**Kick-off: folding armchair for meeting and training rooms**

Training centres and conference hotels rearrange their rooms several times a week. They want a proper armchair, comfortable for a whole afternoon, that one person can fold, carry and put away. Please design a folding office chair with a padded seat, arms and a back that lets air through. We plan 30,000 a year. It is a mid-priced product, so cost counts, but it must not look or feel like a camping chair.

**Size, open**
- Seat top 400 to 490 mm above the floor; cushion at least 400 mm deep.
- At least 460 mm between the arms.
- At most 680 mm wide and 640 mm deep overall, to suit our customers' table rows.
- The arms must pass under tables with 660 mm of free height.

**Size, folded**
- Storage bays are 1,150 mm high, and each chair may take 330 mm of their length.
- Mass at most 8.5 kg.

**Strength**
- Users up to 150 kg: 1,600 N on the seat.
- 560 N rearwards on the back, 300 mm above the seat, with the seat loaded. The chair must not tip.
- 750 N downwards on each arm, both at once, wherever a hand may lean.
- It must not start to fold however somebody sits on it, including right at the front or rear edge.

**Use**
- Folding takes one hand and at most 40 N. The chair stays folded while it is carried.
- The arm support adjusts fore and aft by at least 30 mm, without tools, and stays where it is put.
- About 300 foldings a year for ten years.
- Indoor use on carpet and hard floors, which it must not mark. Frames get knocked and are wiped with ordinary cleaners.

Processes and suppliers are open.

# The design

The chair has to be a stiff armchair when open and a flat package when folded, so I start with the legs. Two frames crossed like scissors give both. The rear legs run straight from the rear feet up to the arms, at 62.5° to the floor. The front legs run from the front feet, through one bend, up to the back.

A straight front leg would be cheaper, but it would have to rise at about 53° to pass through the same foot and pivot. Bent, its upper part lies at 35°, which sets the back 131 × (cos 35° − cos 53.4°) ≈ 29 mm further behind the sitter. The bend also lets the legs close well: after 55° the shins lie parallel to the rear legs, with 85 mm between centrelines in side view.

The back load sets the foot spread. 560 N acts 741 mm above the floor and tips with 415 N·m. The sitter's 1,600 N stands 286 mm ahead of the rear heels and holds with 458 N·m. That is enough with the load there, but 43 N·m in hand is used up if it stands 43 / 1.6 ≈ 27 mm further back, leaving out the chair's own weight. So I can't bring the rear feet forward.

**What keeps the feet from sliding apart**

The floor pushes up outside the cross tubes, so the X wants to open. Something must tie the two cross tubes together, and the pivot sits only 110 mm above the line between them. With the sitter midway between the cross tubes, the tie carries (809 N × 230 − 800 N × 58) / 110 ≈ 1,270 N, or about 630 N a side.

The arms are worse. With both pads fully forward and 750 N on the last 100 mm of each, the tie carries (431 × 230 + 1,500 × 166) / 110 ≈ 3,160 N, or 1,580 N a side. That case sizes the hooks, the straps and the pivots.

A separate folding brace could do this job, but it adds mass and joints. The seat already spans the gap, so I make it the tie. Two steel rails under the board turn on the rear cross tube, and a hook on each drops over the front one. The legs then can't move unless the seat does.

The leg tube is 32 × 20 × 1.2 mm in S355, with round edges. With the arms loaded, its worst section is the rear leg at the pivot: 750 N × 166 mm = 125 N·m on about 700 mm³, not counting the nut in its hole, or 178 MPa, half of what S355 stands. A sitter on the seat's front edge bends the front leg nearly as hard at the cross tube: 744 N × 178 mm on about 780 mm³, or 170 MPa. Mild steel with 1.5 mm walls would stand this too, but it would add 0.5 kg and put the chair 0.4 over its limit. Aluminium would save some 1.4 kg of the legs' 2.2, but welding softens it just where the pivot nut goes in, to around 115 MPa. I stay with steel. The cross tubes are 22 × 1.5 in S355.

**One lift to fold, and no folding by accident**

If the seat and the legs moved separately, folding would take two hands. A pair of links joins the seat, 68 mm ahead of its axle, to a lug under the front cross tube. As the seat rises 48°, the links draw that tube towards the axle and the legs close. Pressing the seat down reverses this and leads the tube into the hooks' flared mouths.

The cushion overhangs its axle by 107 mm at the rear, so somebody perched there would lift the front and fold the chair. Moving the axle back would cure that, but the axle belongs to the rear legs and would take the feet along. I add a latch instead. A nylon stirrup hangs straight below its pin and hooks under a tooth on the lug. With 1,600 N on the board's rear edge it holds at most 1,600 × 93 / 247 ≈ 600 N, and because it hangs straight the load doesn't open it. Its paddle sits under the seat's front, where the hand lifts anyway.

To keep the folded chair shut, I brake the pivots rather than add a second latch. A bolted sleeve carries each front leg in a plastic bush, and two disc springs are squeezed between nylon saddles on the two legs. I estimate 4.5 N·m of friction, against at most 1.9 N·m from the chair's own weight.

**Arms and back**

Each arm is a flat box, 230 × 48 × 12 mm, that slides on the head of a nylon mount in the post. A leaf spring clicks into five notches 10 mm apart. The box is two polypropylene halves welded round the head, because the upper half alone would be far too weak beyond its supports.

The back is a glass-filled nylon frame with a mesh panel. It is 48 mm deep beside its sockets, where the bending is greatest, and about 17 mm at the top. The mesh is stapled round a separate rim, which ten screws hold in the frame, so the hem is hidden and the mesh can be replaced.

**Making it**

At 30,000 a year moulds and progressive dies pay, so brackets, straps and rails are stamped, and plastics are moulded with even walls. The legs are sawn and the front ones draw-bent. The frames are MIG-welded in jigs. The bush seats are reamed and the pivot nuts tapped in line after welding, since welding pulls the legs out of line. Then the frames are nickel-chromed against knocks and cleaners, and the closed tubes have holes to drain the baths. The seat is 10 mm plywood with moulded foam and a sewn cover.

Bolts, bushes, disc springs, T-nuts, clevis pins, spring pins and staples are bought in standard sizes.

Assembly starts with the plated frames. Glides and stop pins go in, then saddles, bushes, sleeves and disc springs, and the two frames are bolted together. The finished seat is set on the rear tube, strapped and linked, and the latch is pinned. The back is pressed on and screwed. The arms go in last.

**Check against the brief**

- Seat height: met, 441 mm. Cushion depth: met, 463 mm in the middle and 423 at the sides.
- Between the arms: met, 514 mm between the pads, though the pivot bolts below them, just above the seat, stand 440 apart. Whether the 460 applies there too is still to be asked of the buyer; if so, each side must move out 10 mm. Overall: met, 610 mm wide over the pads and about 580 deep.
- Arms under the table: met, 600 mm at the highest point.
- Folded: met by layout, about 1,010 mm high and 295 thick, or about 315 with the pads fully forward.
- Mass: met by calculation. The pieces add up to about 8.4 kg, only 0.1 under, so a chair is still to be weighed.
- Seat, 1,600 N: to be tested. I estimate 240 MPa of 500 in the rails with the back loaded too, and 245 of 355 in the front cross tube with everything on the front edge.
- Back, 560 N: no tipping by calculation with the sitter midway between the cross tubes, but with only a tenth in hand, so to be tested; it isn't shown for one sitting against the back, whose place must be worked out and may push the rear feet further back; strength to be tested too, at an estimated 43 MPa above the sockets.
- Arms, 750 N each: to be tested. This is the tightest case, with the rails at an estimated 330 MPa and the pivot sleeves' clamped faces partly unloaded. S355 would leave the rails only 355 / 330 ≈ 1.1 in hand, so they are S500MC, which leaves 500 / 330 ≈ 1.5.
- No accidental folding: missed as long as a sitter on the front edge can harm the latch. It covers the rear edge, which is to be tested, but from about 700 N on the front edge the board sags until the latch's heel rests on the lug. That pushes the latch shut but loads its stop. The lug must be cut back until the heel stays clear at 1,600 N, and its tooth recalculated.
- One hand, 40 N: missed by calculation. I expect about 20 N at the start, but more towards the end, where the links give the seat less leverage: the legs close 4° for each degree of seat, so friction alone takes 4.5 × 4 / 0.356 ≈ 51 N at the cushion's front edge. The links' pins must move until the legs close no more than about 1.5°: friction and the chair's weight then take (4.5 + 1.9) × 1.5 / 0.317 ≈ 30 N at the front of the latch's paddle, 317 mm ahead of the axle. That may alter the folded size, and the pull is still to be measured. Staying folded: to be tested.
- Arm adjustment: met, 40 mm. The holding force is to be tested.
- Ten years of folding, floor marks, knocks and cleaners: to be tested. The feet stand on polypropylene glides.
- Comfort for an afternoon, and no look or feel of a camping chair: to be judged on a sample.
- Air through the back: met by the mesh.
- Cost: not costed.

I accept one blemish: the tooth and stirrup reach about 55 mm below the cushion and show from the side.

The changes to lug and links aren't in the model below yet. Three things hold up release:

1. Ask the buyer where the 460 mm applies, and work out where somebody sitting against the back loads the seat, as both may move the legs. Then lay out links and lug together, and check the folded size.
2. Run the open tests above on a sample, first the arms and the seat's front edge, and measure the pull that folds it.
3. Weigh a chair.

design.py (build123d, millimetres) builds the pieces and their assembly, and ends with product, the parts list, where each made piece names the folder of its shop programs. Its other words: bodies: what moves as one, the first standing still; joins: how the copies of a body hold; joints: a tree, each at 0 in the pose drawn; after: joints that move first; holds_by: the pair that keeps a setting, or hand, or load; lifted: off the floor for this move; stops: copies that meet at the end of a range; loops: pins that close a linkage; springs: their two ends; order: each copy with the way it comes from, and how far; show: about six seconds of the product at work; bends: pressed aside as the other moves; seat: steadied by a rider; carries: the load of its use; yearly: how many are made in a year; spec: the ratings, loads, sizes and flows of such a product. Part 1 of 2:

FILE: design.py
"""Folding visitor chair: two chromed frames crossed like scissors, a latched seat that closes them as it rises, a mesh back and sliding arm pads."""

from functools import cache
from math import acos, asin, atan2, cos, degrees, hypot, radians, sin, sqrt, tan

from build123d import *


# Legs. The chair faces +x; angles run from +x up toward +z.
TUBE_W, TUBE_R = 32, 8
TUBE_T, TUBE_WALL = 20, 1.2
PIVOT_X, PIVOT_Z = -46, 456
FRONT_Y, REAR_Y = 238, 281  # half the widths of the frames
LEG_ANGLE, RISE = 62.5, 35
FOLD = 55  # how far the legs close
REAR_DOWN, POST = 486, 128  # rear leg, below and above the pivot
KNEE, KNEE_R, SOCKET_AT = 184, 100, 131  # front leg, from the pivot
CROSS_D, CROSS_WALL, DRAIN_D, DRAIN_Y = 22, 1.5, 4, 215  # cross tubes
AXLE_AT, SPAN = 126, 206  # rear cross tube below the pivot, and from there to the front one
SCREW_D, SCREW_L, PILOT_D, CLEAR_D, SCREW_AT = 4.2, 13, 3.5, 4.5, 10  # ST4.2 thread-forming screws
PLAY, FIT, FLOAT = 0.1, 0.3, 0.5  # close, loose and endwise clearances
RIB_D, TIGHT = 3, 0.08  # crush ribs, and what a plastic plug is over its hole once it is in
SIDES = (-1, 1)  # the sitter's right, then left

# Crossing
SADDLE_W, SADDLE_T, SADDLE_L, SADDLE_FACET = 41, 27, 45, 8
HUB_D, HUB_WALL, LUG_R, LUG_LAP = 36, 3.5, 22, 4  # hubs, and the lugs that stop the closed legs
M8, M8_PITCH, M8_CLEAR, M8_L, NUT_D, NUT_BEVEL = 8, 1.25, 8.4, 60, 18, 1
PIVOT_D, BUSH_T, FLANGE_D, FLANGE_T = 16, 1, 24, 2.5  # the sleeve on which the front leg turns, and its bush
SLEEVE_D = 15.9  # plated, it runs in a 16 E10 bush that is pressed into a plated seat
DISC_D, DISC_BORE, DISC_T, DISC_FREE, DISC_H = 31.5, 16.3, 0.8, 1.85, 1.1  # DIN 2093 C 31.5, which presses with 680 N at this height
TRIM_L, TRIM_W, TRIM_T, TRIM_SUNK = 39, 7, 2.5, 2
VESTIGE_D = 4  # a hole under the trim strip clears its gate

# Glides
GLIDE_LIP, HEEL, TOE, SOLE_W = 1.25, -17, 5.5, 17
PLUG_L, PLUG_WALL, PLUG_TIGHT, BARB_AT, BARB_H = 20, 2, 0.1, 13, 0.7  # two barbs catch in the leg's drain holes

# Arms
PAD_L, PAD_T, PAD_R, PAD_SEAM, PAD_EDGE = 230, 12, 14, 6, 2.5
PAD_W, PAD_WALL, PAD_ROOF, PAD_STEP = 48, 4.5, 3.5, 2
WELD_TIGHT, WELD_LEAD, WELD_DEPTH, FLASH_TRAP = 0.3, 0.5, 3, 0.8  # shear joint: interference a flank, lead-in, collapse, and room for the melt
PAD_X, PAD_UP, PAD_TILT = 22, 15, 1.5  # the pad's underside, from the top of the post
NECK = [((-16, 8), (16, -8), 21), ((-19, 12), (35, 8), 21.4), ((-22, 15), (74, 13), 21.8), ((-22, 18.5), (77, 18.5), 22)]  # rear, front, width
NECK_ROOM = [((-12, 10), (15, -3), 12.2), ((-16, 13.5), (33, 11.5), 12.6), ((-18, 16.5), (71.5, 16.5), 12.9), ((-18, 23), (76, 23), 13.2)]
HEAD_T, RUNNER_REAR, RUNNER_FRONT, RUNNER_Y, RUNNER_W = 3, -26, 80, 13, 10  # the mount's head, and two runners on it that bear the pad
TRAVEL, RETAINER_T, SPIGOT_L = 40, 3, 60
LEAF_L, LEAF_W, LEAF_T, LEAF_R, LEAF_ANGLE, HUMP = 61, 12, 0.7, 4, 35, 3.2
LEAF_X, LEAF_SUNK, LEAF_SPAN = 21, 1.5, 61  # the span is between the ribs' middles
NOTCHES, NOTCH_DEPTH, PRELOAD = 5, 1, 0.5

# Seat, measured from its axle
SEAT_TILT = 1.5
CUSHION = [(0, -107, 356, 90), (60, -105.5, 355.5, 89.5), (115, -101.5, 353, 87), (160, -95.5, 348.5, 83), (195, -89, 343, 77.5), (215, -84, 339, 73.5)]  # y, rear, front, top
CLOTH, SEAM, HEM, DUST_T = 1, 10, 25, 0.5
BOARD_T, BOARD_REAR, BOARD_FRONT, BOARD_HALF, BOARD_BOW, BOARD_R = 10, -93, 345, 206, 27, 20
RAIL_Y, RAIL_T, RAIL_W, RAIL_REAR, RAIL_FRONT = 170, 1.5, 32, -40, 238
RAIL_R = 1.5 * RAIL_T  # inside its bends
WEB_FROM, WEB_TO, WEB_END, WEB_MID = 4, 196, 5, 13.5  # the rail's curved flanges
BEARING_R, BEARING_W, BEARING_CORNER, PEG_D, GATE_LAND = 15, 24, 6, 6, 7
STRAP_T, STRAP_HOLE, STRAP_END = 2.5, 29, 37
PIN_D, PIN_L, PIN_BEVEL = 6, 30, 0.6
HOOK_L, HOOK_HOLE, HOOK_LIP, HOOK_DROP, HOOK_FLARE = 62, 24, 4, 6, 3
M6, M6_CLEAR, M6_L, TNUT_D, TNUT_L = 6, 6.6, 14, 7.5, 9

STAPLE_CROWN, STAPLE_WIRE, STAPLE_L, MESH_STAPLE_L = 9, 0.6, 8, 4  # a mesh staple's points stay inside the rim when it pinches the hem
HEM_STAPLES, DUST_STAPLES, MESH_STAPLES = 64, 20, 56

# Fold link, under the middle of the seat
SEAT_PIN, LEG_PIN = Vector(68, 0, 1.5), Vector(190, 0, -22)  # from the axle
LINK_W, LINK_T, EAR_T, EAR_R, LUG_W = 14, 2.5, 3, 9, 30
BRACKET_L, BRACKET_W, BRACKET_HOLE_X, BRACKET_HOLE_Y = 60, 26, 20, 16
CLEVIS_D, CLEVIS_L, CLIP_D, CLIP_T = 6, 12, 5, 0.7

# Seat latch, on a second bracket ahead of the front cross tube; measured from its pin
LATCH_PIN, LATCH_SWING = Vector(247, 0, SEAT_PIN.Z), 17  # from the axle
PADDLE_REAR, PADDLE_FRONT, PADDLE_W, PADDLE_T, PADDLE_Z = -15, 70, 48, 3.5, -10
CHEEK_TOP, CHEEK_FRONT, LATCH_STOPS = 8, 30, (-11.5, 20)  # two walls between the cheeks meet the bracket's ear
CATCH_T, CATCH_W, CATCH_BAR, CATCH_GAP = 4.5, 9, 7, 1.5  # the stirrup and its window
TOOTH_TIP, RAMP_L, RAMP_H = 8, 9, 9  # the link lug's tooth, which stands in the window
COIL_D, COIL_WIRE, COIL_TURNS, COIL_FREE = 13, 1, 4, 30

# Back, measured from the point between the sockets' mouths
BACK = {-80: (-66, -80), -20: (-35, -77), 20: (-20, -68), 60: (-12, -57), 100: (-15, -55), 140: (-24, -61), 180: (-37, -70),
        220: (-51, -80), 260: (-66, -92), 300: (-82, -101), 340: (-99, -112)}  # z: front and rear face at the sides
BACK_HALF, BACK_BOW, BACK_WALL, BACK_EDGE, BACK_DRAFT = 227, 32, 3.5, 8, 1
BACK_OUTLINE = dict(half=BACK_HALF, top=(316, 302, 20), bottom=(-54, -16, 12))  # z in the middle, z at the corners, radius of the corners
WINDOW = dict(half=186, top=(257, 266, 25), bottom=(-10, 39, 40))  # at WINDOW_X, and drawn along the sockets
WINDOW_X = -100
SOCKET_W, SOCKET_OUT, SOCKET_R, SOCKET_L, SOCKET_DEPTH = 40.5, 14.4, 11, 45.5, 45
FLARE = [(-2, [(5, 82), (-36, 78), (-34, 42), (5, 20)]), (21, [(5, 34), (-23, 36), (-25, 32), (5, 20)])]  # out from the side wall; corners (x, z)
FLARE_ROOM = [(-5, [(20, 82), (-33, 77), (-31, 44), (20, 10)]), (18, [(20, 33), (-20, 35), (-22, 31), (20, 10)])]
TONGUE_W, TONGUE_T, TONGUE_OUT, GUSSET_T = 9, 9, 19, 4
RIM_WINDOW = dict(half=190, top=(270, 262, 25), bottom=(-18, 8, 30))
RIM_T, RIM_EDGE, MESH_T, MESH_PROUD, MESH_HEM, BOSS_END, WELL_FLOOR = 4, 1.2, 1, 1.5, 14, 13, 3
RIM_GAP, RIM_CLEAR_D = 1, 5
RIM_SCREWS = [(side * y, z) for side in SIDES for y, z in ((70, 286), (200, 260), (200, 140), (200, 20), (70, -26))]


def polar(length, angle):
    return Vector(length * cos(radians(angle)), 0, length * sin(radians(angle)))


def slope(angle):
    return tan(radians(angle))


FOOT_Z = PIVOT_Z - polar(REAR_DOWN, LEG_ANGLE).Z
SHIN = (PIVOT_Z + polar(KNEE, -RISE).Z - FOOT_Z) / sin(radians(LEG_ANGLE))
FRONT_PATH = [polar(-SOCKET_AT - SOCKET_DEPTH, -RISE), polar(KNEE, -RISE), polar(KNEE, -RISE) + polar(SHIN, -LEG_ANGLE)]
FRONT_DRAIN = FRONT_PATH[-1] - polar(BARB_AT, -LEG_ANGLE)
BORE_W, BORE_T, BORE_R = TUBE_W - 2 * TUBE_WALL, TUBE_T - 2 * TUBE_WALL, TUBE_R - TUBE_WALL
HUB_MID = (REAR_Y - FRONT_Y) / 2
HUB_FACE = HUB_MID - DISC_H
BUSH_D, SLEEVE_L = PIVOT_D + 2 * BUSH_T, REAR_Y - FRONT_Y + BUSH_T
RIB_SUNK = (RIB_D - TIGHT) / 2
SPIGOT_RIBS = [(way * x, way * y) for way in SIDES for x, y in ((BORE_W / 2 - RIB_SUNK, 0), (BORE_W / 5, BORE_T / 2 - RIB_SUNK), (-BORE_W / 5, BORE_T / 2 - RIB_SUNK))]
CORNER_RIB = Vector(TUBE_W / 2 - TUBE_R, TUBE_T / 2 - TUBE_R) + Vector(TUBE_R + RIB_SUNK, 0).rotate(Axis.Z, 25)
SOCKET_RIBS = [(way * x, way * y) for way in SIDES for x, y in ((0, TUBE_T / 2 + RIB_SUNK), (CORNER_RIB.X, CORNER_RIB.Y), (-CORNER_RIB.X, CORNER_RIB.Y))]
POST_ANGLE = LEG_ANGLE + PAD_TILT
PAD_ROOM = (PAD_L - 2 * PAD_WALL, PAD_W - 2 * PAD_WALL, PAD_R - PAD_WALL)
HEAD_L, HEAD_W = PAD_ROOM[0] - TRAVEL - 4 * FLOAT, PAD_ROOM[1] - 2 * FIT  # so long that it covers the retainer's slot
HEAD_Z = PAD_UP + RETAINER_T  # the leaf spring lifts the pad until its retainer meets the head
HEAD_TOP = HEAD_Z + HEAD_T
LEAF_Z = HEAD_TOP - LEAF_SUNK
BOARD_Z = BEARING_R + RAIL_T
DUST_Z = BOARD_Z - CLOTH - STAPLE_WIRE - DUST_T  # the dust cloth lies over the hems and their staples
SEAT_HALF = CUSHION[-1][0] - 2 * CLOTH  # of the foam
RAIL_HOLES = [-STRAP_HOLE, STRAP_HOLE, SPAN - HOOK_HOLE, SPAN + HOOK_HOLE]
BRACKET_HOLES = [(way * BRACKET_HOLE_X, BRACKET_HOLE_Y) for way in SIDES]
BRACKET_PINS = (SEAT_PIN, LATCH_PIN)
SEAT_SCREWS = [(x, side * RAIL_Y) for side in SIDES for x in RAIL_HOLES] + [(pin.X + x, y) for pin in BRACKET_PINS for x, y in BRACKET_HOLES]
PIN_Y = RAIL_Y - (BEARING_W + PIN_D) / 2 - FLOAT  # the pins keep the seat from sliding sideways
LINK_L, LINK_Y, LINK_HOLE = (LEG_PIN - SEAT_PIN).length, EAR_T / 2 + FIT, CLEVIS_D + 2 * PLAY
LUG_L, EAR_L = (LEG_PIN - (SPAN, 0, 0)).length, BOARD_Z - SEAT_PIN.Z - 3 * EAR_T
CLEVIS_GRIP = 2 * (LINK_Y + LINK_T) + FIT
TOOTH_Z = LEG_PIN.Z - EAR_R
CATCH_Z = TOOTH_Z - CATCH_GAP - LATCH_PIN.Z
COIL_SEAT, COIL_L = Vector(*BRACKET_HOLES[1], PADDLE_Z), BOARD_Z - EAR_T - LATCH_PIN.Z - PADDLE_Z  # its other end stands round a screw's head
RIM_INSET = BACK_WALL + RIM_GAP  # of the mesh that wraps the rim
SIDE_HEM = (-42, 296)
HEM_FACE = MESH_PROUD - 2 * MESH_T - RIM_T
LIP_FRONT = HEM_FACE - 2 * MESH_T
ALONG_SOCKET = Plane((0, FRONT_Y, 0), x_dir=polar(1, 90 - RISE), z_dir=polar(1, -RISE))  # z runs out of the mouth


def seat_rise(fold):
    """How far the link has turned the seat on its axle when the legs have closed so far."""
    pivot = polar(AXLE_AT, LEG_ANGLE - SEAT_TILT)
    pin = pivot + (LEG_PIN - pivot).rotate(Axis.Y, fold)
    spread = acos((SEAT_PIN.length**2 + pin.length**2 - LINK_L**2) / (2 * SEAT_PIN.length * pin.length))
    return degrees(atan2(pin.Z, pin.X) + spread - atan2(SEAT_PIN.Z, SEAT_PIN.X))


TIP = seat_rise(FOLD)


def oval(plane, w, t, r, x=0):
    with BuildSketch(plane) as section:
        with Locations((x, 0)):
            RectangleRounded(w, t, r)
    return section.sketch.face()


def slant(rear, front, width, r):
    """A rounded rectangle, width across y, that runs from one (x, z) to another."""
    a, b = Vector(rear[0], 0, rear[1]), Vector(front[0], 0, front[1])
    return oval(Plane((a + b) / 2, x_dir=b - a, z_dir=(b - a).cross(Vector(0, 1, 0))), (b - a).length, width, r)


def skin(*faces, ruled=True):
    return Solid.make_loft([face.outer_wire() for face in faces], ruled)


def tapered(plane, w, t, r, length, draft=0.5, x=0):
    """A rounded bar that narrows away from the plane; it widens if the draft is negative."""
    less = 2 * abs(length) * slope(draft)
    return skin(oval(plane, w, t, r, x), oval(plane.offset(length), w - less, t - less, r - less / 2, x))


def peg(plane, d, length, draft=0.5):
    return Solid.make_cone(d / 2, d / 2 - length * slope(draft), length, plane) if draft else Solid.make_cylinder(d / 2, length, plane)


def across(d, at=(0, 0, 0), length=60):
    """A hole along y."""
    return Solid.make_cylinder(d / 2, length, Plane(Vector(at) - (0, length / 2, 0), z_dir=(0, 1, 0)))


def crush_ribs(plane, places, length):
    """Round ribs without draft."""
    return [peg(plane.shift_origin(plane.from_local_coords(at)), RIB_D, length, 0) for at in places]


def leg_section(plane):
    return oval(plane, TUBE_W, TUBE_T, TUBE_R) - oval(plane, BORE_W, BORE_T, BORE_R)


# Frames

def make_front_leg():
    with BuildPart() as leg:
        with BuildLine() as path:
            FilletPolyline(*FRONT_PATH, radius=KNEE_R)
        sweep(leg_section(Plane(FRONT_PATH[0], x_dir=ALONG_SOCKET.x_dir, z_dir=ALONG_SOCKET.z_dir)), path.line)
        add(across(BUSH_D), mode=Mode.SUBTRACT)  # reamed in line through both legs, after welding
        add(peg(Plane(FRONT_DRAIN, z_dir=polar(1, 90 - LEG_ANGLE)).offset(-TUBE_W), DRAIN_D, 2 * TUBE_W, 0), mode=Mode.SUBTRACT)
        add(peg(Plane(polar(SCREW_AT - SOCKET_AT, -RISE), z_dir=-ALONG_SOCKET.x_dir), CLEAR_D, TUBE_W, 0), mode=Mode.SUBTRACT)
    return leg.part


def make_rear_leg():
    with BuildPart() as leg:
        extrude(leg_section(Plane.XY.offset(-REAR_DOWN)), REAR_DOWN + POST, dir=(0, 0, 1))
        add(across(NUT_D), mode=Mode.SUBTRACT)
        add(peg(Plane((-TUBE_W, 0, BARB_AT - REAR_DOWN), z_dir=(1, 0, 0)), DRAIN_D, 2 * TUBE_W, 0), mode=Mode.SUBTRACT)
        add(across(CLEAR_D, (0, -TUBE_T / 2, POST - SCREW_AT), TUBE_T), mode=Mode.SUBTRACT)
    return leg.part


def make_cross_tube(leg_y, hole_d, hole_y):
    with BuildPart() as tube:
        with BuildSketch(Plane.XZ):
            Circle(CROSS_D / 2)
            Circle(CROSS_D / 2 - CROSS_WALL, mode=Mode.SUBTRACT)
        extrude(amount=leg_y - TUBE_T / 2, both=True)
        with Locations((0, -hole_y), (0, hole_y)):
            Hole(hole_d / 2)
    return tube.part


def make_front_cross_tube():
    return make_cross_tube(FRONT_Y, DRAIN_D, DRAIN_Y)  # the holes drain the plating baths


def make_rear_cross_tube():
    return make_cross_tube(REAR_Y, PIN_D, PIN_Y)


def make_pivot_nut():
    with BuildPart() as nut:
        Cylinder((NUT_D - PLAY) / 2, TUBE_T)
        chamfer(nut.edges().filter_by(GeomType.CIRCLE), NUT_BEVEL)  # for the welds
        Hole(M8 / 2)
    return nut.part


def make_pivot_sleeve():
    """The bolt clamps it on the nut, with thread locker. The front leg turns on it, and its length sets the squeeze of the disc springs."""
    with BuildPart() as sleeve:
        Cylinder(FLANGE_D / 2, FLANGE_T, align=(Align.CENTER, Align.CENTER, Align.MIN))
        Cylinder(SLEEVE_D / 2, SLEEVE_L, align=(Align.CENTER, Align.CENTER, Align.MAX))
        Hole(M8_CLEAR / 2)
    return sleeve.part


def saddle_bore(way):
    """The springs press its wall on the hub's side against the tube."""
    return tapered(Plane((0, FIT / 2, 0)), TUBE_W + FIT, TUBE_T + FIT, TUBE_R + FIT / 2, way * SADDLE_L, -0.5)


def lugs(inner, outer, top):
    """Two opposite sectors on the sleeve's axis. Each is as wide as the angle that is left between the closed tubes."""
    angle = 180 - RISE - LEG_ANGLE - FOLD
    with BuildSketch(Plane.XZ.offset(top)) as sector:
        Circle(outer)
        Circle(inner, mode=Mode.SUBTRACT)
        Polygon((0, 0), *[Vector(0, HUB_D).rotate(Axis.Z, way * angle / 2) for way in (-1, 0, 1)], align=None, mode=Mode.INTERSECT)
    lug = Solid.extrude_taper(sector.sketch.face(), (0, top - TUBE_T / 2, 0), -0.6)
    return [lug, lug.rotate(Axis.Y, 180)]


def saddle():
    """A faceted sleeve along z. Toward -y, a ring seats a disc spring, and two lugs meet the other saddle's when the legs are closed."""
    w, t, f = SADDLE_W / 2, SADDLE_T / 2, SADDLE_FACET
    quarter = [(w - 0.2, t - f + 1.5), (w - f - 2, t)]
    half = [(w, 0), *quarter, *[(-x, y) for x, y in quarter[::-1]]]
    with BuildPart() as sleeve:
        with BuildSketch():
            Polygon(*half, *[(-x, -y) for x, y in half], align=None)
        extrude(amount=SADDLE_L / 2, both=True)
        add(peg(Plane.XZ, HUB_D, HUB_FACE, 1) - peg(Plane.XZ, HUB_D - 2 * HUB_WALL - 1, HUB_MID, -1))
        add(lugs(HUB_D / 2 - 1.5, LUG_R - 1, HUB_MID - LUG_LAP / 2 - 2 * FLOAT))  # their roots tie them to the ring, and are cored out
        add([Pos(Z=way * (HUB_D / 2 - 2)) * tapered(Plane.XZ.offset(t - FIT), 4.5, 7, 1, HUB_FACE, -1) for way in SIDES], mode=Mode.SUBTRACT)
        add(lugs(HUB_D / 2 + FIT, LUG_R, HUB_MID + LUG_LAP / 2))
        add([saddle_bore(1), saddle_bore(-1), peg(Plane.XZ.offset(TUBE_T / 2 - 2), PIVOT_D + 2 * PLAY, HUB_FACE, -0.6)], mode=Mode.SUBTRACT)
    return sleeve.part


def make_outer_saddle():
    with BuildPart() as outer:
        add(saddle())
        add(tapered(Plane.ZX.offset(SADDLE_T / 2 - TRIM_SUNK), TRIM_L + FIT, TRIM_W + FIT, TRIM_W / 2, TRIM_T, -1), mode=Mode.SUBTRACT)
        add(peg(Plane.ZX.offset(TUBE_T / 2), VESTIGE_D, SADDLE_T / 2, -1), mode=Mode.SUBTRACT)
    return outer.part


def make_inner_saddle():
    with BuildPart() as inner:
        add(saddle())
        add(peg(Plane.ZX.offset(TUBE_T / 2 - 2), FLANGE_D + FIT, HUB_FACE, -0.6), mode=Mode.SUBTRACT)  # the sleeve's flange lies flush in it
    return inner.part


def make_trim_strip():
    with BuildPart() as strip:
        with BuildSketch():
            RectangleRounded(TRIM_L, TRIM_W, TRIM_W / 2 - 0.1)
        extrude(amount=TRIM_T)
        fillet(strip.edges().group_by(Axis.Z)[-1], TRIM_T - TRIM_SUNK)
    return strip.part


def make_glide():
    """z runs up the leg from the tube's end; the sole lies flat on the floor."""
    on_floor = lambda x, up=0: tuple(Vector(x, up - FOOT_Z).rotate(Axis.Z, 90 - LEG_ANGLE))[:2]
    hollow = (BORE_W - 2 * PLUG_WALL, BORE_T - 2 * PLUG_WALL, BORE_R - PLUG_WALL)
    with BuildPart() as glide:
        add(skin(slant(on_floor(HEEL), on_floor(TOE), SOLE_W, 6), oval(Plane.XY, TUBE_W + 2 * GLIDE_LIP, TUBE_T + 2 * GLIDE_LIP, TUBE_R)))
        add(tapered(Plane.XY, BORE_W + PLUG_TIGHT, BORE_T + PLUG_TIGHT, BORE_R, PLUG_L))
        chamfer(glide.edges().group_by(Axis.Z)[-1], 0.8)
        barb = peg(Plane((BORE_W / 2 - 1, 0, BARB_AT), z_dir=(1, 0, 0)), DRAIN_D - 2 * FIT, 1 + BARB_H, 1)
        barb = barb.split(Plane((BORE_W / 2 + BARB_H, 0, BARB_AT - 1), z_dir=polar(-1, 20)))
        add([barb, barb.mirror(Plane.YZ)])
        add(skin(slant(on_floor(HEEL + 4, 4), on_floor(TOE - 3.5, 4), SOLE_W - 7, 3), oval(Plane.XY, *hollow)), mode=Mode.SUBTRACT)
        add(tapered(Plane.XY, *hollow, PLUG_L + 1, -0.5), mode=Mode.SUBTRACT)
    return glide.part


# Arms

ALONG_POST = Plane((0, 0, 0), x_dir=polar(1, POST_ANGLE - 90), z_dir=polar(1, POST_ANGLE))


def spigot_pilot(side):
    return peg(Plane(polar(-SCREW_AT, POST_ANGLE), z_dir=(0, side, 0)), PILOT_D - PLAY, PAD_W, -0.5)

def make_arm_mount():
    """The origin is the top of the post; x runs along the pad."""
    shoulder = [tuple(Vector(way * NECK[0][1][0] / sin(radians(POST_ANGLE)), 0).rotate(Axis.Z, POST_ANGLE - 90))[:2] for way in (-1, 1)]
    lean = HEAD_T / slope(POST_ANGLE)
    rear, front = PAD_X - HEAD_L / 2, PAD_X + HEAD_L / 2
    runner = [(HEAD_TOP - 1, 8, RUNNER_W), (PAD_UP + PAD_T - PAD_ROOF - FIT, 0, RUNNER_W - FIT)]
    with BuildPart() as mount:
        add(skin(slant(*shoulder, NECK[0][2], TUBE_R), *[slant(*row, TUBE_R) for row in NECK[1:]]))
        add(skin(slant((rear - lean / 2, HEAD_Z), (front - lean / 2, HEAD_Z), HEAD_W - 0.1, 9), slant((rear + lean / 2 - 0.1, HEAD_TOP), (front + lean / 2 + 0.1, HEAD_TOP), HEAD_W, 9)))
        add([Pos(Y=side * RUNNER_Y) * skin(*[slant((RUNNER_REAR - ramp, z), (RUNNER_FRONT + ramp, z), w, 2) for z, ramp, w in runner]) for side in SIDES])
        add(tapered(ALONG_POST, BORE_W - FIT, BORE_T - FIT, BORE_R, -SPIGOT_L))
        add(crush_ribs(ALONG_POST.offset(RIB_D - SPIGOT_L), SPIGOT_RIBS, SPIGOT_L - RIB_D + 1))
        # Cored from above: two ribs carry the leaf spring, and a web in the spigot takes the screw
        ribs = [Pos(LEAF_X + way * LEAF_SPAN / 2, 0, LEAF_Z) * tapered(ALONG_POST.offset(-20), 4.2, HEAD_W, 1, 30) for way in (-1, 1)]
        add(skin(*[slant(*row, 5) for row in NECK_ROOM]) - ribs, mode=Mode.SUBTRACT)
        add([tapered(ALONG_POST.offset(9), 21.6, 9.6, 3.5, -4.5 - SCREW_AT), tapered(ALONG_POST.offset(-SPIGOT_L), 21.6, 9.8, 3.5, SPIGOT_L - SCREW_AT - 4.5)], mode=Mode.SUBTRACT)
        add([tapered(ALONG_POST.offset(5 - SCREW_AT), 6, 8.6, 2.5, -6.5, x=x) for x in (-7.3, 7.3)], mode=Mode.SUBTRACT)
        bed = [slant((LEAF_X - LEAF_L / 2 - FLOAT, z), (LEAF_X + LEAF_L / 2 + FLOAT + 0.6 * (z - LEAF_Z), z), LEAF_W + 1.2, 0.2) for z in (LEAF_Z, HEAD_TOP + 1)]
        add(skin(*bed), mode=Mode.SUBTRACT)
        add([spigot_pilot(side) for side in SIDES], mode=Mode.SUBTRACT)
    return mount.part


def pad_half(height):
    """The outside of one half of the pad, from the seam up or down."""
    with BuildPart() as half:
        add(tapered(Plane.XY.offset(PAD_SEAM), PAD_L, PAD_W, PAD_R, height, 1))
        seam, face = half.edges().group_by(Axis.Z)[::2 if height > 0 else -2]
        fillet(face, PAD_EDGE)
        chamfer(seam, FLOAT)
    return half.part


def round_room(z, out, height, draft):
    """The outline of the room inside the pad, moved out by so much."""
    length, width, r = PAD_ROOM
    return tapered(Plane.XY.offset(z), length + 2 * out, width + 2 * out, r + out, height, draft)


def pad_hollow():
    """The room under the pad's roof, with a groove all round for the retainer's tongue."""
    roof = round_room(RETAINER_T, WELD_TIGHT, PAD_T, -1).split(Plane.XY.offset(PAD_T - PAD_ROOF))
    return round_room(PAD_SEAM, PAD_STEP, WELD_LEAD + WELD_DEPTH + FLASH_TRAP, 1) - roof


def make_arm_pad():
    roof = PAD_T - PAD_ROOF
    notch_r, notch_top = LEAF_R + LEAF_T, LEAF_Z + LEAF_T + HUMP - PRELOAD - PAD_UP
    with BuildPart() as pad:
        add(pad_half(PAD_T - PAD_SEAM))
        add([pad_hollow(), round_room(PAD_SEAM, PAD_STEP + WELD_TIGHT + PLAY, WELD_LEAD, 1)], mode=Mode.SUBTRACT)  # the lead-in locates the tongue for welding
        # A notched rib meets the leaf spring
        add(tapered(Plane.XY.offset(roof), TRAVEL + 14, 4, 0.6, notch_top - NOTCH_DEPTH - roof, 1, x=LEAF_X - PAD_X))
        with BuildSketch(Plane.XZ):
            with Locations((LEAF_X - PAD_X, notch_top - notch_r)):
                with GridLocations(TRAVEL / (NOTCHES - 1), 0, NOTCHES, 1):
                    Circle(notch_r)
        extrude(amount=3, both=True, mode=Mode.SUBTRACT)
    return pad.part


def make_pad_retainer(welded=True):
    """The pad's lower half, which closes it to a box. The ends of its slot stop the mount's neck."""
    # The tongue is moulded wider than the pad's groove. Its flanks melt until the lands at the seam meet, and the melt fills the groove's top
    rear, front = NECK[-1][0][0] - TRAVEL / 2 - PAD_X, NECK[-1][1][0] - 0.3 + TRAVEL / 2 - PAD_X
    with BuildPart() as retainer:
        add([pad_half(-PAD_SEAM), round_room(PAD_SEAM, PAD_STEP + WELD_TIGHT, WELD_LEAD, 1)])
        add(pad_hollow() if welded else round_room(PAD_SEAM, PAD_STEP + WELD_TIGHT, WELD_LEAD + WELD_DEPTH, 1))
        add(round_room(RETAINER_T, 0, PAD_T - PAD_ROOF - RETAINER_T if welded else PAD_T, -1), mode=Mode.SUBTRACT)
        with BuildSketch():
            with Locations(((rear + front) / 2, 0)):
                RectangleRounded(front - rear, NECK[-1][2] + 1, TUBE_R - 1)
        extrude(amount=RETAINER_T, mode=Mode.SUBTRACT)
    return retainer.part


def leaf_line():
    """The middle of the leaf's strip, from corner to corner."""
    peak = HUMP + (LEAF_R + LEAF_T / 2) * (1 / cos(radians(LEAF_ANGLE)) - 1)
    foot = peak / slope(LEAF_ANGLE)
    return [(x, z + LEAF_T / 2) for x, z in ((-LEAF_L / 2, 0), (-foot, 0), (0, peak), (foot, 0), (LEAF_L / 2, 0))]


def make_detent_spring():
    with BuildPart() as leaf:
        with BuildSketch(Plane.XZ):
            with BuildLine():
                FilletPolyline(*leaf_line(), radius=LEAF_R + LEAF_T / 2)
            trace(line_width=LEAF_T)
        extrude(amount=LEAF_W / 2, both=True)
    return leaf.part.clean()


# Seat

def cushion_section(y, rear, front, top, inset=0):
    low, high, x0, x1 = BOARD_Z - CLOTH + inset, top - inset, rear + inset, front - inset
    dip = 0.25 * (top - CUSHION[-1][3]) + 1
    back, nose = low + 0.35 * (high - low), low + 0.2 * (high - low)
    with BuildSketch(Plane.XZ.offset(-y)) as section:
        with BuildLine():
            Bezier((x0 + 8, low), (x0, low + 3), (x0, back))
            Bezier((x0, back), (x0 + 2, high - dip), (x0 + 75, high - dip))
            Line((x0 + 75, high - dip), (x1 - 90, high))
            Bezier((x1 - 90, high), (x1 - 4, high), (x1, nose))
            Bezier((x1, nose), (x1, low + 2), (x1 - 4, low))
            Line((x1 - 4, low), (x0 + 8, low))
        make_face()
    return section.sketch.face()


@cache
def cushion_body(inset):
    rows = [(-y, *rest) for y, *rest in CUSHION[:0:-1]] + CUSHION
    return skin(*[cushion_section(*row, inset) for row in rows], ruled=False)


def inside_cover(half):
    """What the cover's top encloses, out to that distance from the middle."""
    return cushion_body(CLOTH) & Solid.make_box(1000, 2 * half, 200, Plane((-500, -half, 0)))


def board_outline(z, inset=0):
    half, rear, front = BOARD_HALF - inset, BOARD_REAR + inset, BOARD_FRONT - inset
    with BuildSketch(Plane.XY.offset(z)) as outline:
        with BuildLine():
            a = ThreePointArc((rear + BOARD_BOW, half), (rear, 0), (rear + BOARD_BOW, -half))
            b = ThreePointArc((front - BOARD_BOW, -half), (front, 0), (front - BOARD_BOW, half))
            Line(a @ 1, b @ 0)
            Line(b @ 1, a @ 0)
        make_face()
        fillet(outline.vertices(), BOARD_R - inset)
    return outline.sketch.face()


def make_seat_board():
    with BuildPart() as board:
        extrude(board_outline(0), BOARD_T, dir=(0, 0, 1))
        with Locations(*SEAT_SCREWS):
            Hole(TNUT_D / 2)
    return board.part


def make_dust_cloth():
    """It hides the cover's hems and their staples. Cut-outs let the rails and the brackets bear on the bare board."""
    with BuildPart() as cloth:
        extrude(board_outline(0), DUST_T, dir=(0, 0, 1))
        with BuildSketch():
            with Locations(*[((RAIL_REAR + RAIL_FRONT) / 2, side * RAIL_Y) for side in SIDES]):
                RectangleRounded(RAIL_FRONT - RAIL_REAR + 4, RAIL_W + 3, 4)
            with Locations(*[(pin.X, BRACKET_W / 2 - LINK_T) for pin in BRACKET_PINS]):
                RectangleRounded(BRACKET_L + 4, BRACKET_W + 10, 4)
        extrude(amount=DUST_T, mode=Mode.SUBTRACT)
    return cloth.part


def make_cushion():
    with BuildPart() as foam:
        add(inside_cover(SEAT_HALF))
        add(skin(board_outline(BOARD_Z - 1, -0.4), board_outline(BOARD_Z + BOARD_T)), mode=Mode.SUBTRACT)
    return foam.part


def cover_openings():
    """What the top leaves open: the board between its hems, and at each side the panel inside the seam."""
    y, rear, front, top = CUSHION[-1]
    half, ends = y + 1, SIDE_HEM
    with BuildSketch(Plane.XY.offset(BOARD_Z + CLOTH)) as opening:
        with BuildLine():
            a = ThreePointArc((ends[0], half), (BOARD_REAR + HEM, 0), (ends[0], -half))
            b = ThreePointArc((ends[1], -half), (BOARD_FRONT - HEM, 0), (ends[1], half))
            Line(a @ 1, b @ 0)
            Line(b @ 1, a @ 0)
        make_face()
    side = Pos(Z=-2 * CLOTH) * cushion_section(SEAT_HALF, rear + SEAM, front - SEAM, top - SEAM + 2 * CLOTH)
    return [Solid.extrude(opening.sketch.face(), (0, 0, -HEM)), *both_sides(Solid.extrude(side, (0, SEAM, 0)))]


def make_cover_top():
    """Drawn over the foam, turned under the board at the front and the rear, and top-stitched over the side panels."""
    # The lapped edge is drawn as a single layer and without its thread
    with BuildPart() as cover:
        add(cushion_body(0))
        right, *_, left = cover.edges().group_by(Axis.Y)
        fillet(right + left, CLOTH)
        add([inside_cover(SEAT_HALF + CLOTH), *cover_openings()], mode=Mode.SUBTRACT)
    return cover.part


def make_cover_side(side):
    """A flat panel with a hem under the board. Its seam allowance lies under the top's edge."""
    bend_z = BOARD_Z + CLOTH
    with BuildPart() as panel:
        extrude(cushion_section(SEAT_HALF, *CUSHION[-1][1:], CLOTH), CLOTH, dir=(0, 1, 0))
        split(bisect_by=Plane.XY.offset(bend_z), keep=Keep.TOP)
        with BuildSketch(Plane.YZ.offset(SIDE_HEM[0] + 2)):
            with Locations((SEAT_HALF - CLOTH, bend_z)):
                Circle(2 * CLOTH)
                Circle(CLOTH, mode=Mode.SUBTRACT)
                Rectangle(2 * CLOTH, 2 * CLOTH, align=(Align.MIN, Align.MAX), mode=Mode.INTERSECT)
            with Locations((SEAT_HALF - CLOTH, BOARD_Z)):
                Rectangle(HEM, CLOTH, align=Align.MAX)
        extrude(amount=SIDE_HEM[1] - SIDE_HEM[0] - 4)
    return panel.part if side > 0 else panel.part.mirror(Plane.XZ)


def make_left_cover_side():
    return make_cover_side(1)


def make_right_cover_side():
    return make_cover_side(-1)


def rail_side():
    with BuildSketch(Plane.XZ) as side:
        with BuildLine():
            belly = ThreePointArc((WEB_FROM, -WEB_END), ((WEB_FROM + WEB_TO) / 2, -WEB_MID), (WEB_TO, -WEB_END))
            Polyline(belly @ 1, (WEB_TO, 0), (WEB_FROM, 0), belly @ 0)
        make_face()
        fillet(vertices().group_by(Axis.Y)[0], 1)
    return side.sketch.face()


def make_seat_rail():
    """A shallow channel; z = 0 is the face that lies on the board."""
    flat = RAIL_W - 2 * (RAIL_R + RAIL_T)
    with BuildPart() as rail:
        with BuildSketch(Plane.YZ.offset(WEB_FROM)):
            RectangleRounded(RAIL_W, 4 * WEB_MID, RAIL_R + RAIL_T, align=(Align.CENTER, Align.MAX))
            offset(amount=-RAIL_T, mode=Mode.SUBTRACT)
        extrude(amount=WEB_TO - WEB_FROM)
        extrude(rail_side(), RAIL_W, both=True, mode=Mode.INTERSECT)
        with BuildSketch():
            with Locations((RAIL_REAR, 0)):
                RectangleRounded(RAIL_FRONT - RAIL_REAR, flat, 4, align=(Align.MIN, Align.CENTER))
        extrude(amount=-RAIL_T)
        with Locations(*[(x, 0) for x in RAIL_HOLES]):
            Hole(M6_CLEAR / 2)
        Hole(PEG_D / 2)
    return rail.part


def make_hinge_strap():
    with BuildPart() as strap:
        with BuildSketch(Plane.XZ):
            with BuildLine():
                leg, top = BEARING_R + STRAP_T / 2, BEARING_R - STRAP_T / 2
                foot, corner = 1.5 * STRAP_T, BEARING_CORNER + STRAP_T / 2
                FilletPolyline((-STRAP_END, top), (-leg, top), (-leg, -leg), (leg, -leg), (leg, top), (STRAP_END, top), radius=[foot, corner, corner, foot])
            trace(line_width=STRAP_T)
        extrude(amount=BEARING_W / 2, both=True)
        with Locations((-STRAP_HOLE, 0), (STRAP_HOLE, 0)):
            Hole(M6_CLEAR / 2)
        Hole(PEG_D / 2)
    return strap.part.clean()


def make_bearing_half():
    """Two of these close round the axle. The peg of one is pressed into the rail, and of the other into the strap."""
    r = BEARING_R
    with BuildPart() as half:
        with BuildSketch(Plane.XZ):
            Polygon((PLAY - r, FIT), (r - PLAY, FIT), (r - FIT, r), (FIT - r, r), align=None)
            fillet(vertices().group_by(Axis.Y)[-1], BEARING_CORNER)
            Circle(CROSS_D / 2 + PLAY, mode=Mode.SUBTRACT)
        extrude(amount=BEARING_W, both=True)
        add(tapered(Plane.XY, 3 * r, BEARING_W, 1, 2 * r, 1), mode=Mode.INTERSECT)
        add(tapered(Plane.XY.offset(CROSS_D / 2), GATE_LAND, BEARING_W, 1, r - CROSS_D / 2, 1) - across(CROSS_D + 2 * PLAY))  # lands at the crown, on which the gate is trimmed
        add(peg(Plane.XY.offset(r), PEG_D + TIGHT, RAIL_T - PLAY, 0))
        chamfer(half.edges().sort_by(Axis.Z)[-1], FIT)
        add([tapered(Plane((x, y, r)), 5, 7.5, 1, -r, 1) - across(2 * r - 2) for x in (-9.5, 9.5) for y in (-5.2, 5.2)], mode=Mode.SUBTRACT)
    return half.part


def make_seat_hook():
    """The origin is the axis of the front cross tube, which the link leads into the flared mouth. Under a sitter the front lip keeps the legs from spreading."""
    r = CROSS_D / 2
    levels = [(-HOOK_DROP, 2 * (r + HOOK_LIP) + HOOK_FLARE, BEARING_W - 1), (BEARING_R - HOOK_LIP, HOOK_L - 0.4, BEARING_W - 0.2), (BEARING_R, HOOK_L, BEARING_W)]
    with BuildPart() as hook:
        add(skin(*[oval(Plane.XY.offset(z), length, width, 2) for z, length, width in levels]))
        with BuildSketch(Plane.XZ):
            with Locations((0, -0.2)):
                Circle(r + 0.2)
            mouth = [(r + 0.2, -0.2), (r + 0.5, -HOOK_DROP / 2), (r + HOOK_FLARE, -HOOK_DROP - 1)]
            Polygon(*[(-x, z) for x, z in mouth], *mouth[::-1], align=None)
        extrude(amount=BEARING_W, both=True, mode=Mode.SUBTRACT)
        for way in (-1, 1):
            add(tapered(Plane.XY.offset(BEARING_R - HOOK_LIP), 30, BEARING_W - 7, 2, -20, -1, x=way * (r + HOOK_LIP + 16)), mode=Mode.SUBTRACT)
            for y in (-5.2, 5.2):
                add(tapered(Plane((way * 9, y, BEARING_R)), 7.5, 7.6, 1, -r, 1) - across(2 * r + 6), mode=Mode.SUBTRACT)
        with Locations((-HOOK_HOLE, 0), (HOOK_HOLE, 0)):
            Hole(M6_CLEAR / 2)
    return hook.part


# Fold link: the rising seat draws the front cross tube toward its axle

def make_fold_link():
    with BuildPart() as link:
        with BuildSketch():
            SlotCenterToCenter(LINK_L, LINK_W)
        extrude(amount=LINK_T)
        with GridLocations(LINK_L, 0, 2, 1):
            Hole(LINK_HOLE / 2)
    return link.part


def ear_outline(root, length):
    """A tab along x that narrows from its root to a round eye."""
    lean = degrees(atan2(root / 2, length) - asin(EAR_R / hypot(root / 2, length)))
    x, y, _ = Vector(0, EAR_R).rotate(Axis.Z, -lean)
    with BuildSketch() as ear:
        Polygon((0, -root / 2), (length + x, -y), (length + x, y), (0, root / 2), align=None)
        with Locations((length, 0)):
            Circle(EAR_R)
            Circle(LINK_HOLE / 2, mode=Mode.SUBTRACT)
    return ear.sketch.face()


def make_link_lug():
    """The origin is the axis of the front cross tube, half of which it embraces. The seat's latch rides down the tooth's ramp and snaps under it."""
    on_lug = lambda x, z: Vector(x - SPAN, z).rotate(Axis.Z, -degrees(atan2(LEG_PIN.Z, LEG_PIN.X - SPAN)))
    tip = LATCH_PIN.X + TOOTH_TIP
    ramp = [on_lug(tip, TOOTH_Z), on_lug(tip - RAMP_L, TOOTH_Z + RAMP_H)]
    with BuildPart() as lug:
        extrude(ear_outline(LUG_W, LUG_L), EAR_T / 2, both=True)
        with BuildSketch():
            Polygon((0, 0), on_lug(LEG_PIN.X, TOOTH_Z), *ramp, (0, LUG_W / 2), align=None)
            fillet([vertices().sort_by_distance(corner)[0] for corner in ramp], EAR_T / 2)
        extrude(amount=EAR_T / 2, both=True)
        Hole(CROSS_D / 2)
        with Locations((LUG_L, 0)):
            Hole(LINK_HOLE / 2)
    return lug.part


def make_link_bracket():
    """An angle; z = 0 is the face that lies on the board, and the ear hangs at y = 0."""
    root = -3 * EAR_T
    with BuildPart() as bracket:
        with BuildSketch(Plane.YZ):
            with BuildLine():
                FilletPolyline((BRACKET_W, -EAR_T / 2), (0, -EAR_T / 2), (0, root), radius=1.5 * EAR_T)
            trace(line_width=EAR_T)
        extrude(amount=BRACKET_L / 2, both=True)
        fillet(bracket.edges().filter_by(Axis.Z).group_by(Axis.Y)[-1], EAR_T)
        extrude(Plane((0, 0, root), x_dir=(0, 0, -1), z_dir=(0, 1, 0)) * ear_outline(BRACKET_L, EAR_L), EAR_T / 2, both=True)
        with Locations(*BRACKET_HOLES):
            Hole(M6_CLEAR / 2)
    return bracket.part


# Seat latch: it holds the seat down on the front cross tube, and so the legs open

def catch_window():
    height = PADDLE_Z - PADDLE_T - CATCH_Z
    return tapered(Plane((CATCH_T, 0, CATCH_Z + height / 2), x_dir=(0, 1, 0), z_dir=(1, 0, 0)), CATCH_W, height, 1.5, -PADDLE_W, -0.5)


def make_seat_latch():
    """The origin is its pin. The stirrup hangs straight under it, so no load opens it; lifting the paddle swings it off the tooth."""
    top = Plane.XY.offset(PADDLE_Z)
    ear = Solid.extrude(Plane((0, -EAR_R, EAR_L), x_dir=(0, 0, -1), z_dir=(0, 1, 0)) * ear_outline(BRACKET_L, EAR_L), (0, 2 * EAR_R, 0))
    with BuildPart() as latch:
        with BuildSketch(top):
            with Locations((PADDLE_REAR, 0)):
                RectangleRounded(PADDLE_FRONT - PADDLE_REAR, PADDLE_W, 12, align=(Align.MIN, Align.CENTER))
        extrude(amount=-PADDLE_T)
        fillet(latch.edges().filter_by(Plane.XY), 1.2)
        with BuildSketch(Plane.XZ) as side:
            Polygon((PADDLE_REAR + 1.5, PADDLE_Z), (CHEEK_FRONT, PADDLE_Z), (CLEVIS_D, CHEEK_TOP), (PADDLE_REAR + 2, CHEEK_TOP), align=None)
            fillet(vertices().group_by(Axis.Y)[-1], CLEVIS_D)
        cheeks = tapered(top, PADDLE_FRONT, 2 * (LINK_Y + LINK_T), 1, BRACKET_W) - tapered(top, PADDLE_FRONT, 2 * LINK_Y, 1, BRACKET_W, -0.5)
        add(extrude(side.sketch, EAR_R, both=True, mode=Mode.PRIVATE) & cheeks)
        add([tapered(top, PADDLE_T, 2 * EAR_T, 0.5, EAR_R, x=x) - ear.rotate(Axis.Y, turn) for x, turn in zip(LATCH_STOPS, (0, LATCH_SWING))])
        add(across(LINK_HOLE), mode=Mode.SUBTRACT)
        stirrup = tapered(top.offset(-PADDLE_T), CATCH_T, 2 * CATCH_W, 1, CATCH_Z - CATCH_BAR - PADDLE_Z + PADDLE_T)
        add(stirrup.split(Plane((0, 0, CATCH_Z - CATCH_BAR), z_dir=polar(1, 35))))  # its bevel meets the ramp
        add(catch_window(), mode=Mode.SUBTRACT)
        add(peg(Plane(COIL_SEAT), COIL_D - 2 * COIL_WIRE - FLOAT, 3, 5) - peg(Plane(COIL_SEAT), COIL_D / 2, 3, -5))
    return latch.part


def make_latch_spring():
    with BuildPart() as coil:
        Cylinder(COIL_D / 2, COIL_L, align=(Align.CENTER, Align.CENTER, Align.MIN))
        Hole(COIL_D / 2 - COIL_WIRE)
    return coil.part

# Back

def row_x(y, z, face):
    """Where the back's front (0) or rear (1) face lies, at one of its rows."""
    radius = (BACK_HALF**2 + BACK_BOW**2) / (2 * BACK_BOW)
    return BACK[z][face] - BACK_BOW + radius - sqrt(radius**2 - y**2)


@cache
def layer(front, rear, faces=(0, 0)):
    """What lies between two of the back's faces, each moved forward by so much."""
    edge, wires = BACK_HALF + 60, []
    for z in BACK:
        a, b = ([Vector(row_x(y, z, face) + shift, y, z) for y in (-edge, 0, edge)] for face, shift in zip(faces, (front, rear)))
        wires.append(Wire([Edge.make_three_point_arc(*a), Edge.make_line(a[2], b[2]), Edge.make_three_point_arc(*b[::-1]), Edge.make_line(b[0], a[0])]))
    return Solid.make_loft(wires)


def on_face(y, z):
    """The plane that touches the back's front face there."""
    at, normal = max(layer(0, -1).find_intersection_points(Axis((-300, y, z), (1, 0, 0))), key=lambda hit: hit[0].X)
    return Plane(at, z_dir=normal)


def face_x(y, z):
    return on_face(y, z).origin.X


def back_outline(x, inset, half, top, bottom, drop=0):
    with BuildSketch(Plane.YZ.offset(x)) as outline:
        with BuildLine():
            y, down = half - inset, drop - inset
            a = ThreePointArc((y, top[1] - inset), (0, top[0] - inset), (-y, top[1] - inset))
            b = ThreePointArc((-y, bottom[1] - down), (0, bottom[0] - down), (y, bottom[1] - down))
            Line(a @ 1, b @ 0)
            Line(b @ 1, a @ 0)
        make_face()
        fillet(vertices().group_by(Axis.Y)[-1], max(top[2] - inset, 3))
        fillet(vertices().sort_by(Axis.Y)[:2], max(bottom[2] - inset, 3))
    return outline.sketch.face()


def outline_prism(inset, drop=0, outline=BACK_OUTLINE, draft=BACK_DRAFT):
    """An outline drawn along x, wider toward the front by the draft."""
    return skin(*[back_outline(x, inset - (x + 40) * slope(draft), **outline, drop=drop) for x in (-160, 60)])


def window_prism(outset):
    """The window, drawn along the sockets as the mould opens."""
    return skin(*[back_outline(x, (x + 60) * slope(1.5 * BACK_DRAFT) - outset, **WINDOW).moved(Pos(Z=(WINDOW_X - x) * slope(RISE))) for x in (-160, 20)])


def above_hem(inset=0):
    """All that lies above the back's curved lower edge."""
    middle, corner, _ = BACK_OUTLINE["bottom"]
    radius = (BACK_HALF**2 + (corner - middle) ** 2) / (2 * (corner - middle))
    return Solid.make_cylinder(radius - inset, 400, Plane((-250, 0, middle + radius), x_dir=(0, 0, 1), z_dir=(1, 0, 0)))


def socket_section(s, width, out, r):
    """A D that stands on the back's side wall. Its top and its underside have draft toward different halves."""
    with BuildSketch(ALONG_SOCKET.offset(s)) as section:
        with Locations((-(s + SOCKET_L / 2) * slope(0.6), -out)):
            Rectangle(width, out + FRONT_Y - BACK_HALF + 6, align=(Align.CENTER, Align.MIN))
        fillet(vertices().group_by(Axis.Y)[0], r)
    return section.sketch.face()


def socket():
    return skin(socket_section(0, SOCKET_W, SOCKET_OUT, SOCKET_R), socket_section(-SOCKET_L, SOCKET_W, SOCKET_OUT - 0.5, SOCKET_R),
                socket_section(-SOCKET_L - 2.4, SOCKET_W - 6, SOCKET_OUT - 5, SOCKET_R - 3))


def socket_bore():
    """For the 32 x 20 leg tube; its corners beside the frame's wall are cored out."""
    faces = []
    for s in (0, SOCKET_DEPTH + 1):
        more = FIT + 2 * s * slope(0.5)
        with BuildSketch(ALONG_SOCKET.offset(s - SOCKET_DEPTH)) as section:
            Rectangle(TUBE_W + more + FLOAT, TUBE_T + more)
            fillet(vertices().group_by(Axis.Y)[0], TUBE_R + more / 2)
            fillet(vertices().group_by(Axis.Y)[-1], 2.5)
        faces.append(section.sketch.face())
    return skin(*faces)


def flare(rows):
    """The blend from the side wall out to the socket."""
    return skin(*[Face(Wire.make_polygon([(x, BACK_HALF + y, z) for x, z in corners])) for y, corners in rows])


def flare_room():
    """The blend's hollow, which opens to the front above the socket."""
    return flare(FLARE_ROOM).split(Plane(ALONG_SOCKET.from_local_coords((SOCKET_W / 2, 0, 0)), z_dir=polar(1, 89.4 - RISE)))


def well(y, z, d, start):
    """A screw's recess in the rear of the frame; its top slopes with the mould's draw."""
    ends = [(face_x(y, z) - BOSS_END - start - depth, 0.5 + depth * slope(RISE + 3), d + depth / 25) for depth in (0, 50)]
    return skin(*[oval(Plane((x, y, z + rise / 2), x_dir=(0, 1, 0), z_dir=(1, 0, 0)), w, w + rise, w / 2 - 0.1) for x, rise, w in ends])


def both_sides(solid):
    return [solid, solid.mirror(Plane.XZ)]


def broad_faces(body):
    """The rear and the front face."""
    return body.faces().sort_by(SortBy.AREA)[-2:].sort_by(Axis.X)


def tub(wall, front):
    """The back's body, or the room inside it, with its rear edge rounded."""
    body = (outline_prism(wall, drop=20) & layer(front, 1.1 * wall, (0, 1))).solid()
    return body.fillet(BACK_EDGE - wall, broad_faces(body)[0].edges())


def tongue():
    """Inside the tube, it takes the screw. A gusset stiffens it, and a rib bears on the tube's wall."""
    floor, length = ALONG_SOCKET.offset(-SOCKET_DEPTH), SOCKET_DEPTH + TONGUE_OUT
    bar = tapered(floor, TONGUE_T, TONGUE_W, 2, length, x=(TONGUE_T - BORE_W) / 2 + FIT)
    bar = bar.chamfer(1.2, None, bar.edges().group_by(Axis(floor.origin, floor.z_dir))[-1])
    gusset = skin(oval(floor, BORE_W - TONGUE_T + 2, GUSSET_T, 1, x=TONGUE_T / 2 - 2), oval(ALONG_SOCKET.offset(SCREW_AT / 2), 3, GUSSET_T - 1, 1, x=TONGUE_T - BORE_W / 2 - 2.5))
    return bar + gusset + crush_ribs(floor, SPIGOT_RIBS[:1], length - RIB_D)


def make_back_frame(drilled=True):
    with BuildPart() as frame:
        add(tub(0, 20))
        add(above_hem(), mode=Mode.INTERSECT)
        add(both_sides(flare(FLARE)))
        add([layer(60, 0), *both_sides(flare_room())], mode=Mode.SUBTRACT)
        add(both_sides(socket()))
        add([tub(BACK_WALL, 60), *both_sides(socket_bore())], mode=Mode.SUBTRACT)
        # Crush ribs grip each tube
        grip = crush_ribs(ALONG_SOCKET.offset(-SOCKET_DEPTH), SOCKET_RIBS, SOCKET_DEPTH - 1)
        add([copy for solid in (tongue(), *grip) for copy in both_sides(solid)])
        # A lip round the window, notched for the rim's lowest bosses, and wells for the rim's screws
        notches = [well(y, z, 11, 0).rotate(Axis((face_x(y, z) - BOSS_END, y, z), (0, 1, 0)), 180) for y, z in RIM_SCREWS if z < 0]
        add((window_prism(BACK_WALL) & layer(LIP_FRONT, 2, (0, 1))) - notches)
        add([well(y, z, 14, 0) & layer(0, 2, (0, 1)) for y, z in RIM_SCREWS])
        add([window_prism(0), *[well(y, z, 8.8, WELL_FLOOR) for y, z in RIM_SCREWS]], mode=Mode.SUBTRACT)
        if drilled:
            add([peg(Plane((face_x(y, z), y, z), z_dir=(-1, 0, 0)), RIM_CLEAR_D, BOSS_END + WELL_FLOOR + 1, 0) for y, z in RIM_SCREWS], mode=Mode.SUBTRACT)
            add(both_sides(peg(Plane(ALONG_SOCKET.offset(SCREW_AT).origin, z_dir=-ALONG_SOCKET.x_dir), PILOT_D, TUBE_W / 2, 0)), mode=Mode.SUBTRACT)
    return frame.part


def rim_body(grow=0):
    front = MESH_PROUD - MESH_T
    body = (outline_prism(RIM_INSET + MESH_T - grow) & layer(front + grow, front - RIM_T - grow)).solid()
    return body.fillet(RIM_EDGE + grow, [edge for face in broad_faces(body) for edge in face.edges()])


def make_mesh_rim():
    with BuildPart() as rim:
        add(rim_body())
        add(outline_prism(0, outline=RIM_WINDOW, draft=-BACK_DRAFT), mode=Mode.SUBTRACT)
        for y, z in RIM_SCREWS:
            end = Plane((face_x(y, z) - BOSS_END, y, z), z_dir=(1, 0, 0))
            add(peg(end, 8.4, BOSS_END + 5, -1) & layer(-1, -30))
            add(peg(end, PILOT_D, SCREW_L - WELL_FLOOR + 0.8), mode=Mode.SUBTRACT)
    return rim.part


def make_mesh():
    """Stretched over the rim; its edge is folded double, turned under and stapled to it."""
    # The open knit is drawn as a plain sheet
    with BuildPart() as mesh:
        add(rim_body(MESH_T))
        add(rim_body(), mode=Mode.SUBTRACT)
        add((outline_prism(RIM_INSET + MESH_HEM - MESH_T) & layer(HEM_FACE + MESH_T / 2, LIP_FRONT)) + (outline_prism(RIM_INSET) & layer(LIP_FRONT + MESH_T, LIP_FRONT)))
        add(outline_prism(RIM_INSET + MESH_HEM) & layer(-1, -30), mode=Mode.SUBTRACT)
    return mesh.part


# Bought parts: the origin is under the head, and the shank points to -z

def make_screw(d, length, head_d, head_h, socket=0, point=0):
    with BuildPart() as screw:
        Cylinder(head_d / 2, head_h, align=(Align.CENTER, Align.CENTER, Align.MIN))
        fillet(screw.edges().sort_by(Axis.Z)[-1], 0.7 * head_h if socket else 0.45 * head_h)
        with BuildSketch(Plane.XY.offset(head_h)):
            if socket:
                RegularPolygon(socket / 2, 6, major_radius=False)
            else:
                Rectangle(d, 0.9)
                Rectangle(0.9, d)
        extrude(amount=-0.55 * head_h, mode=Mode.SUBTRACT)
        Cylinder(d / 2, length, align=(Align.CENTER, Align.CENTER, Align.MAX))
        chamfer(screw.edges().sort_by(Axis.Z)[0], point or 0.6)
    return screw.part


def make_pivot_bush():
    with BuildPart() as bush:
        Cylinder(FLANGE_D / 2, BUSH_T, align=(Align.CENTER, Align.CENTER, Align.MIN))
        Cylinder((BUSH_D + TIGHT) / 2, TUBE_T, align=(Align.CENTER, Align.CENTER, Align.MAX))
        chamfer(bush.edges().sort_by(Axis.Z)[0], FIT)
        Hole((PIVOT_D + PLAY) / 2)
    return bush.part


def make_disc_spring():
    # Drawn at its fitted height, its outer edge on z = 0
    with BuildPart() as disc:
        with BuildSketch(Plane.XZ):
            Polygon((DISC_D / 2, 0), (DISC_D / 2, DISC_T), (DISC_BORE / 2, DISC_H), (DISC_BORE / 2, DISC_H - DISC_T), align=None)
        revolve()
    return disc.part


def make_clevis_pin():
    with BuildPart() as pin:
        Cylinder(5, 2, align=(Align.CENTER, Align.CENTER, Align.MIN))
        Cylinder(CLEVIS_D / 2, CLEVIS_L, align=(Align.CENTER, Align.CENTER, Align.MAX))
        with BuildSketch(Plane.XY.offset(-CLEVIS_GRIP)):
            Circle(CLEVIS_D)
            Circle(CLIP_D / 2, mode=Mode.SUBTRACT)
        extrude(amount=-CLIP_T - 0.05, mode=Mode.SUBTRACT)
    return pin.part
